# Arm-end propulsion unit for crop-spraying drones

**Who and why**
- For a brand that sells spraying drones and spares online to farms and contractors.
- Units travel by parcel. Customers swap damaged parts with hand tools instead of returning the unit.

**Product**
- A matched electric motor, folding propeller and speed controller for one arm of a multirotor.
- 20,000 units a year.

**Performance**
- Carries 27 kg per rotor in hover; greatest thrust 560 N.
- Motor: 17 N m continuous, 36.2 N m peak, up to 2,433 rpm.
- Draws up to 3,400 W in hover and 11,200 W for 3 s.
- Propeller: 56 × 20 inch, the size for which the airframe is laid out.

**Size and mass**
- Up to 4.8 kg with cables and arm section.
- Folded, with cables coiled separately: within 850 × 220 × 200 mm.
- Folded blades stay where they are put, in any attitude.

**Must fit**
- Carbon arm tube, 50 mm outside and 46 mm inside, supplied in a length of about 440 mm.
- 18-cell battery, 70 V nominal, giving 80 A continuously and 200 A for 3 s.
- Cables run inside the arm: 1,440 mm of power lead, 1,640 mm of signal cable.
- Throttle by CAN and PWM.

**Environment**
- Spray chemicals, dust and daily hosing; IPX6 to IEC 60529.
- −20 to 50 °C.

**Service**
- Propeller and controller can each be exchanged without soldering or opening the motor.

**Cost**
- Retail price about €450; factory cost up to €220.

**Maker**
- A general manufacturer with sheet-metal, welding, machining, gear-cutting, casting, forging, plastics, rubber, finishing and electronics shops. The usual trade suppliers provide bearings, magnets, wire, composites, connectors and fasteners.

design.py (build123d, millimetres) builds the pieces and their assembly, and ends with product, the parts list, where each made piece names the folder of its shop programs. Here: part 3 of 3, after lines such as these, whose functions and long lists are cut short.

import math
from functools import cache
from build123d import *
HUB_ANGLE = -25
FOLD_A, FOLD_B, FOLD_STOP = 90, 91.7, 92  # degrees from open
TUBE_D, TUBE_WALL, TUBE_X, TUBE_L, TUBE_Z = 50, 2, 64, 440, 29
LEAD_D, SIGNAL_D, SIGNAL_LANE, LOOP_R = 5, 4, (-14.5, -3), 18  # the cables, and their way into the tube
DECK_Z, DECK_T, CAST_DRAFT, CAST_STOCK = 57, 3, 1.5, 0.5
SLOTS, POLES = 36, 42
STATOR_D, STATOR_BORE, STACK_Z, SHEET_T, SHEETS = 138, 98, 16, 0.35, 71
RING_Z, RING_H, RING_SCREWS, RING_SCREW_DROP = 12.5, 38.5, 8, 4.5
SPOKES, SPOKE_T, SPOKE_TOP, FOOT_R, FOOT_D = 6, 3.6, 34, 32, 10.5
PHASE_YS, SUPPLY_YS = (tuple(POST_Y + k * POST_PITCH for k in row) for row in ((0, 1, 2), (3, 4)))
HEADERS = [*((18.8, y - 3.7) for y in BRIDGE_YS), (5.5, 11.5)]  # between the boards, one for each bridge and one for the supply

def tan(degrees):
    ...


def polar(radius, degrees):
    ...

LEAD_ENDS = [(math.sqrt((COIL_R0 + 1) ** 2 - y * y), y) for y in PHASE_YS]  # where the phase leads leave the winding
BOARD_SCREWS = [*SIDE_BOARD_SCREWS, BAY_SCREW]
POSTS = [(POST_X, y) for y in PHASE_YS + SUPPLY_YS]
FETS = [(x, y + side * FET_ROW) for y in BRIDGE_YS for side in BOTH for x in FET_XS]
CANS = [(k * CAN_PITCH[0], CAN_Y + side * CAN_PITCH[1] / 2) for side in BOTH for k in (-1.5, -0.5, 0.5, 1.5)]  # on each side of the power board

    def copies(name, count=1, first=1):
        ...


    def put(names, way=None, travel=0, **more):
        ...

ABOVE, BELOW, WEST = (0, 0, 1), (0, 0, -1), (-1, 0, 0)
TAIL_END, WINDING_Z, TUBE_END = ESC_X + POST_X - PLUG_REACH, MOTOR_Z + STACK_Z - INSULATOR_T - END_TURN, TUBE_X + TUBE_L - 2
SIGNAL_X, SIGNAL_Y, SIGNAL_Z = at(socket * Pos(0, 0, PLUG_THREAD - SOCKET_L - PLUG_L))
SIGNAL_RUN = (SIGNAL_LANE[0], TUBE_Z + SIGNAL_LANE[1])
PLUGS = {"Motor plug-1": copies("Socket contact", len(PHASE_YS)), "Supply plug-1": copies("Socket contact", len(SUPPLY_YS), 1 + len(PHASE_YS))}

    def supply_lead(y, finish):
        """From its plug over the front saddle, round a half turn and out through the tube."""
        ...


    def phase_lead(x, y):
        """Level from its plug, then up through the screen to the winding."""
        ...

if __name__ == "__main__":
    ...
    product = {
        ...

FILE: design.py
        # Supply rails
        #   Battery: 18 cells, 70 V (24 to 81), 80 A and 200 A for 3 s, by the red and black leads and the supply plug to terminals 5 and 4 of the power board.
        #   12 V, 0.25 A: step-down converter on the control board, for the three gate drivers.
        #   3.3 V, 0.1 A: regulator on the control board, for processor, current amplifiers, CAN transceiver, optocoupler and lamps.
        # Motor: the power board's three half bridges, by terminals 1 to 3, the motor plug and the phase leads; 64 A rms at rated torque, 136 A at the peak.
        #   A switch is four transistors; at the peak each loses 7 W and stands 40 K above the case. The sixteen capacitors share 39 A of ripple at rated torque.
        #   The motor has no brake or encoder; the vanes in its cap draw the cooling air.
        # Sensors: a shunt under each half bridge and a thermistor beside them, read through the board connectors.
        # Throttle and stop: CAN and PWM, by the signal cable and the M8 socket on the control board. Zero throttle or a lost signal shuts the gates.
        #   No wire of that cable meets battery minus: PWM crosses an optocoupler, and the CAN pair bears 20 V of offset, against 0.6 V on the minus lead at 200 A.
        #   Behind its fuses, beside the socket, a 24 V suppressor array takes static discharge off the pair.
        # Protection: the processor lowers the current as the bridge grows hot, stops braking above 85 V, and shuts the gates on a short circuit.
        #   Two suppressors hold the bus under 137 V at 70 A; transistors (150 V), converter (140 V) and capacitors (144 V surge) bear that.
        #   A 0.5 A fuse feeds the control board. The bridges have no fuse of their own, which would drop the aircraft; the airframe's battery plug precharges them.
        # The supply leads (1440 mm) and the signal cable (1640 mm) run on past the tube's end to the airframe's plugs
        "cables": [
            *(supply_lead(*lead) for lead in zip(SUPPLY_YS, ("black rubber", "red rubber"))),
            *(phase_lead(x, y) for x, y in LEAD_ENDS),
            {"d": SIGNAL_D, "finish": "black rubber", "through": [
                ["frame", [SIGNAL_X, SIGNAL_Y, SIGNAL_Z], BELOW], ["frame", [SIGNAL_X - 13, SIGNAL_Y, SIGNAL_Z - 13], WEST], ["frame", [TUBE_X - 5, SIGNAL_Y, TUBE_Z - 6], WEST],
                ["frame", [TUBE_X - 20.5, -30, TUBE_Z - 3.5], [0, 1, 0]], ["frame", [TUBE_X - 5, *SIGNAL_RUN], [1, 0, 0]], ["frame", [TUBE_END, *SIGNAL_RUN], [1, 0, 0]]]},
        ],
        "order": [
            {"group": "power stage", "steps": [
                put("Power board-1"), put(copies("MOSFET", len(FETS)), ABOVE, 10), put(copies("Bus capacitor", len(CANS)), ABOVE, 15), put(copies("Bus capacitor", len(CANS), 1 + len(CANS)), BELOW, 15),
                put(copies("Terminal", len(POSTS)), BELOW, 10), put(copies("Board socket", len(HEADERS)), BELOW, 10), put(copies("Terminal seal", len(POSTS)), BELOW, 20)]},
            {"group": "control stage", "steps": [put("Control board-1"), put(copies("Board header", len(HEADERS)), ABOVE, 10), put("Socket insert-1", BELOW, 10), put("Insert seal-1", BELOW, 15)]},
            {"group": "lid", "steps": [put("Controller lid-1"), put("Socket seal-1", ABOVE, 15), put("Signal socket-1", ABOVE, 25), put("Socket nut-1", BELOW, 15)]},
            {"group": "controller", "steps": [
                put("Controller case-1"), put("Lens-1", (1, 0, tan(CAST_DRAFT)), 10), put(copies("Lens screw", 2), (1, 0, tan(CAST_DRAFT)), 15),
                put(["Thermal pad-1", "Capacitor pad-1"], BELOW, 30), put("@power stage", BELOW, 30), put(copies("Bay screw", len(BOARD_SCREWS)), BELOW, 25), put(copies("Board spacer", 3), BELOW, 20),
                put("@control stage", BELOW, 20), put(copies("Stack screw", 3), BELOW, 30), put("Gasket-1", BELOW, 20), put("@lid", BELOW, 30), put(copies("Lid screw", 2), BELOW, 15),
                put(copies("Lid limiter", 4), BELOW, 10)]},
            {"group": "wound core", "steps": [
                put("End insulator-1"), *(put(name, ABOVE, 5) for name in copies("Lamination", SHEETS)), put("End insulator-2", ABOVE, 5), put(copies("Coil", SLOTS), in_place="wound")]},
            {"group": "bell", "steps": [
                put("Rotor cap-1"), put("Shaft-1", ABOVE, 70), put("Rotor ring-1", BELOW, 70),
                *(put(name, (*polar(1, HUB_ANGLE + k * 360 / RING_SCREWS), 0), 10) for k, name in enumerate(copies("Ring screw", RING_SCREWS))),
                put(copies("Magnet", POLES), BELOW, 45), put(["Cap putty-1", "Ring putty-1"], in_place="poured")]},
            {"group": "motor", "steps": [
                put("Stator carrier-1"), put("@wound core", ABOVE, 40),
                put(["Bearing outer ring-1", "Bearing inner ring-1"], BELOW, 20), put("Bearing spacer-1", ABOVE, 40), put("Wave spring-1", ABOVE, 20),
                put(["Bearing outer ring-2", "Bearing inner ring-2"], ABOVE, 20),
                put("Lower screen-1", BELOW, 20), put(copies("Screen screw", 3), BELOW, 20), put("Shim-2", ABOVE, 10), put("@bell", ABOVE, 60),
                put("Shim-1", BELOW, 10), put("Circlip-1", BELOW, 10), put("Bearing cover-1", BELOW, 10), put(copies("Cover screw", 3), BELOW, 15)]},
            {"group": "hub", "steps": [put("Hub-1"), put(copies("Pivot sleeve", 2), BELOW, 35)]},
            # Each comes from its mould with the inserts in it
            *({"group": f"blade {k}", "steps": [put(f"Root bush-{k}"), put(f"Blade core-{k}", ABOVE, 20), put(f"Blade-{k}", ABOVE, 40)]} for k in (1, 2)),
            *({"group": body, "steps": [put(names), put(body, ABOVE, 20)]} for body, names in PLUGS.items()),
            {"group": "arm", "steps": [put("Arm tube-1"), put("Tube grommet-1", WEST, 10)]},
            # The motor brings its plug on the phase leads; the controller is pushed down on both plugs, and comes off alone
            put("Mount-1"), put("@motor", ABOVE, 50), put("@Motor plug-1", ABOVE, 20), put(copies("Motor screw", SPOKES), BELOW, 50),
            put("@Supply plug-1", ABOVE, 20), put("@controller", ABOVE, 30), put(copies("Controller screw", 4), BELOW, 50), put("Signal plug-1", BELOW, 40),
            put("@arm", BELOW, 40), put(copies("Clamp cap", 2), BELOW, 35), put(copies("Clamp screw", 4), BELOW, 45),
            put("Lead cover-1", BELOW, 35), put(copies("Lead cover screw", 2), BELOW, 35),
            put("Guard right-1", (0, -1, 0), 90), put(["Guard screw-1", "Chin screw-1"], (0, -1, 0), 90),
            put("Guard left-1", (0, 1, 0), 90), put(["Guard screw-2", "Chin screw-2"], (0, 1, 0), 90),
            put("@hub", ABOVE, 20), put(copies("Hub screw", 4), ABOVE, 35), put(copies("Wear washer", 2), ABOVE, 25),
            put("@blade 2", ABOVE, 45), put("@blade 1", ABOVE, 45), put(copies("Wear washer", 2, 3), ABOVE, 15),
            put(copies("Thrust washer", 2), ABOVE, 15), put(copies("Disc spring", 2), ABOVE, 15), put("Upper bar-1", ABOVE, 15), put(copies("Lock washer", 2), ABOVE, 10), put(copies("Pivot screw", 2), ABOVE, 30),
        ],
        "show": [
            {"move": {"fold A": FOLD_A, "fold B": FOLD_B}, "seconds": 1.5},
            {"move": {"rotor": 180}, "seconds": 1},
            {"move": {"rotor": 1440}, "seconds": 2.5, "steady": True},
            {"move": {"fold A": 0, "fold B": 0}, "seconds": 1.2},
        ],
        "spec": {
            "grams": 4087 + 205,
            "volts": 70, "watts": 3400,  # in hover; 11200 for 3 s
            "ip": 56,  # rated IPX6: the controller is sealed, the motor is open with a varnished winding
            "loads": [{"on": "Hub-1", "newtons": 560, "way": [0, 0, 1]}, {"joint": "rotor", "newton_metres": 36.2}],
        },
    }
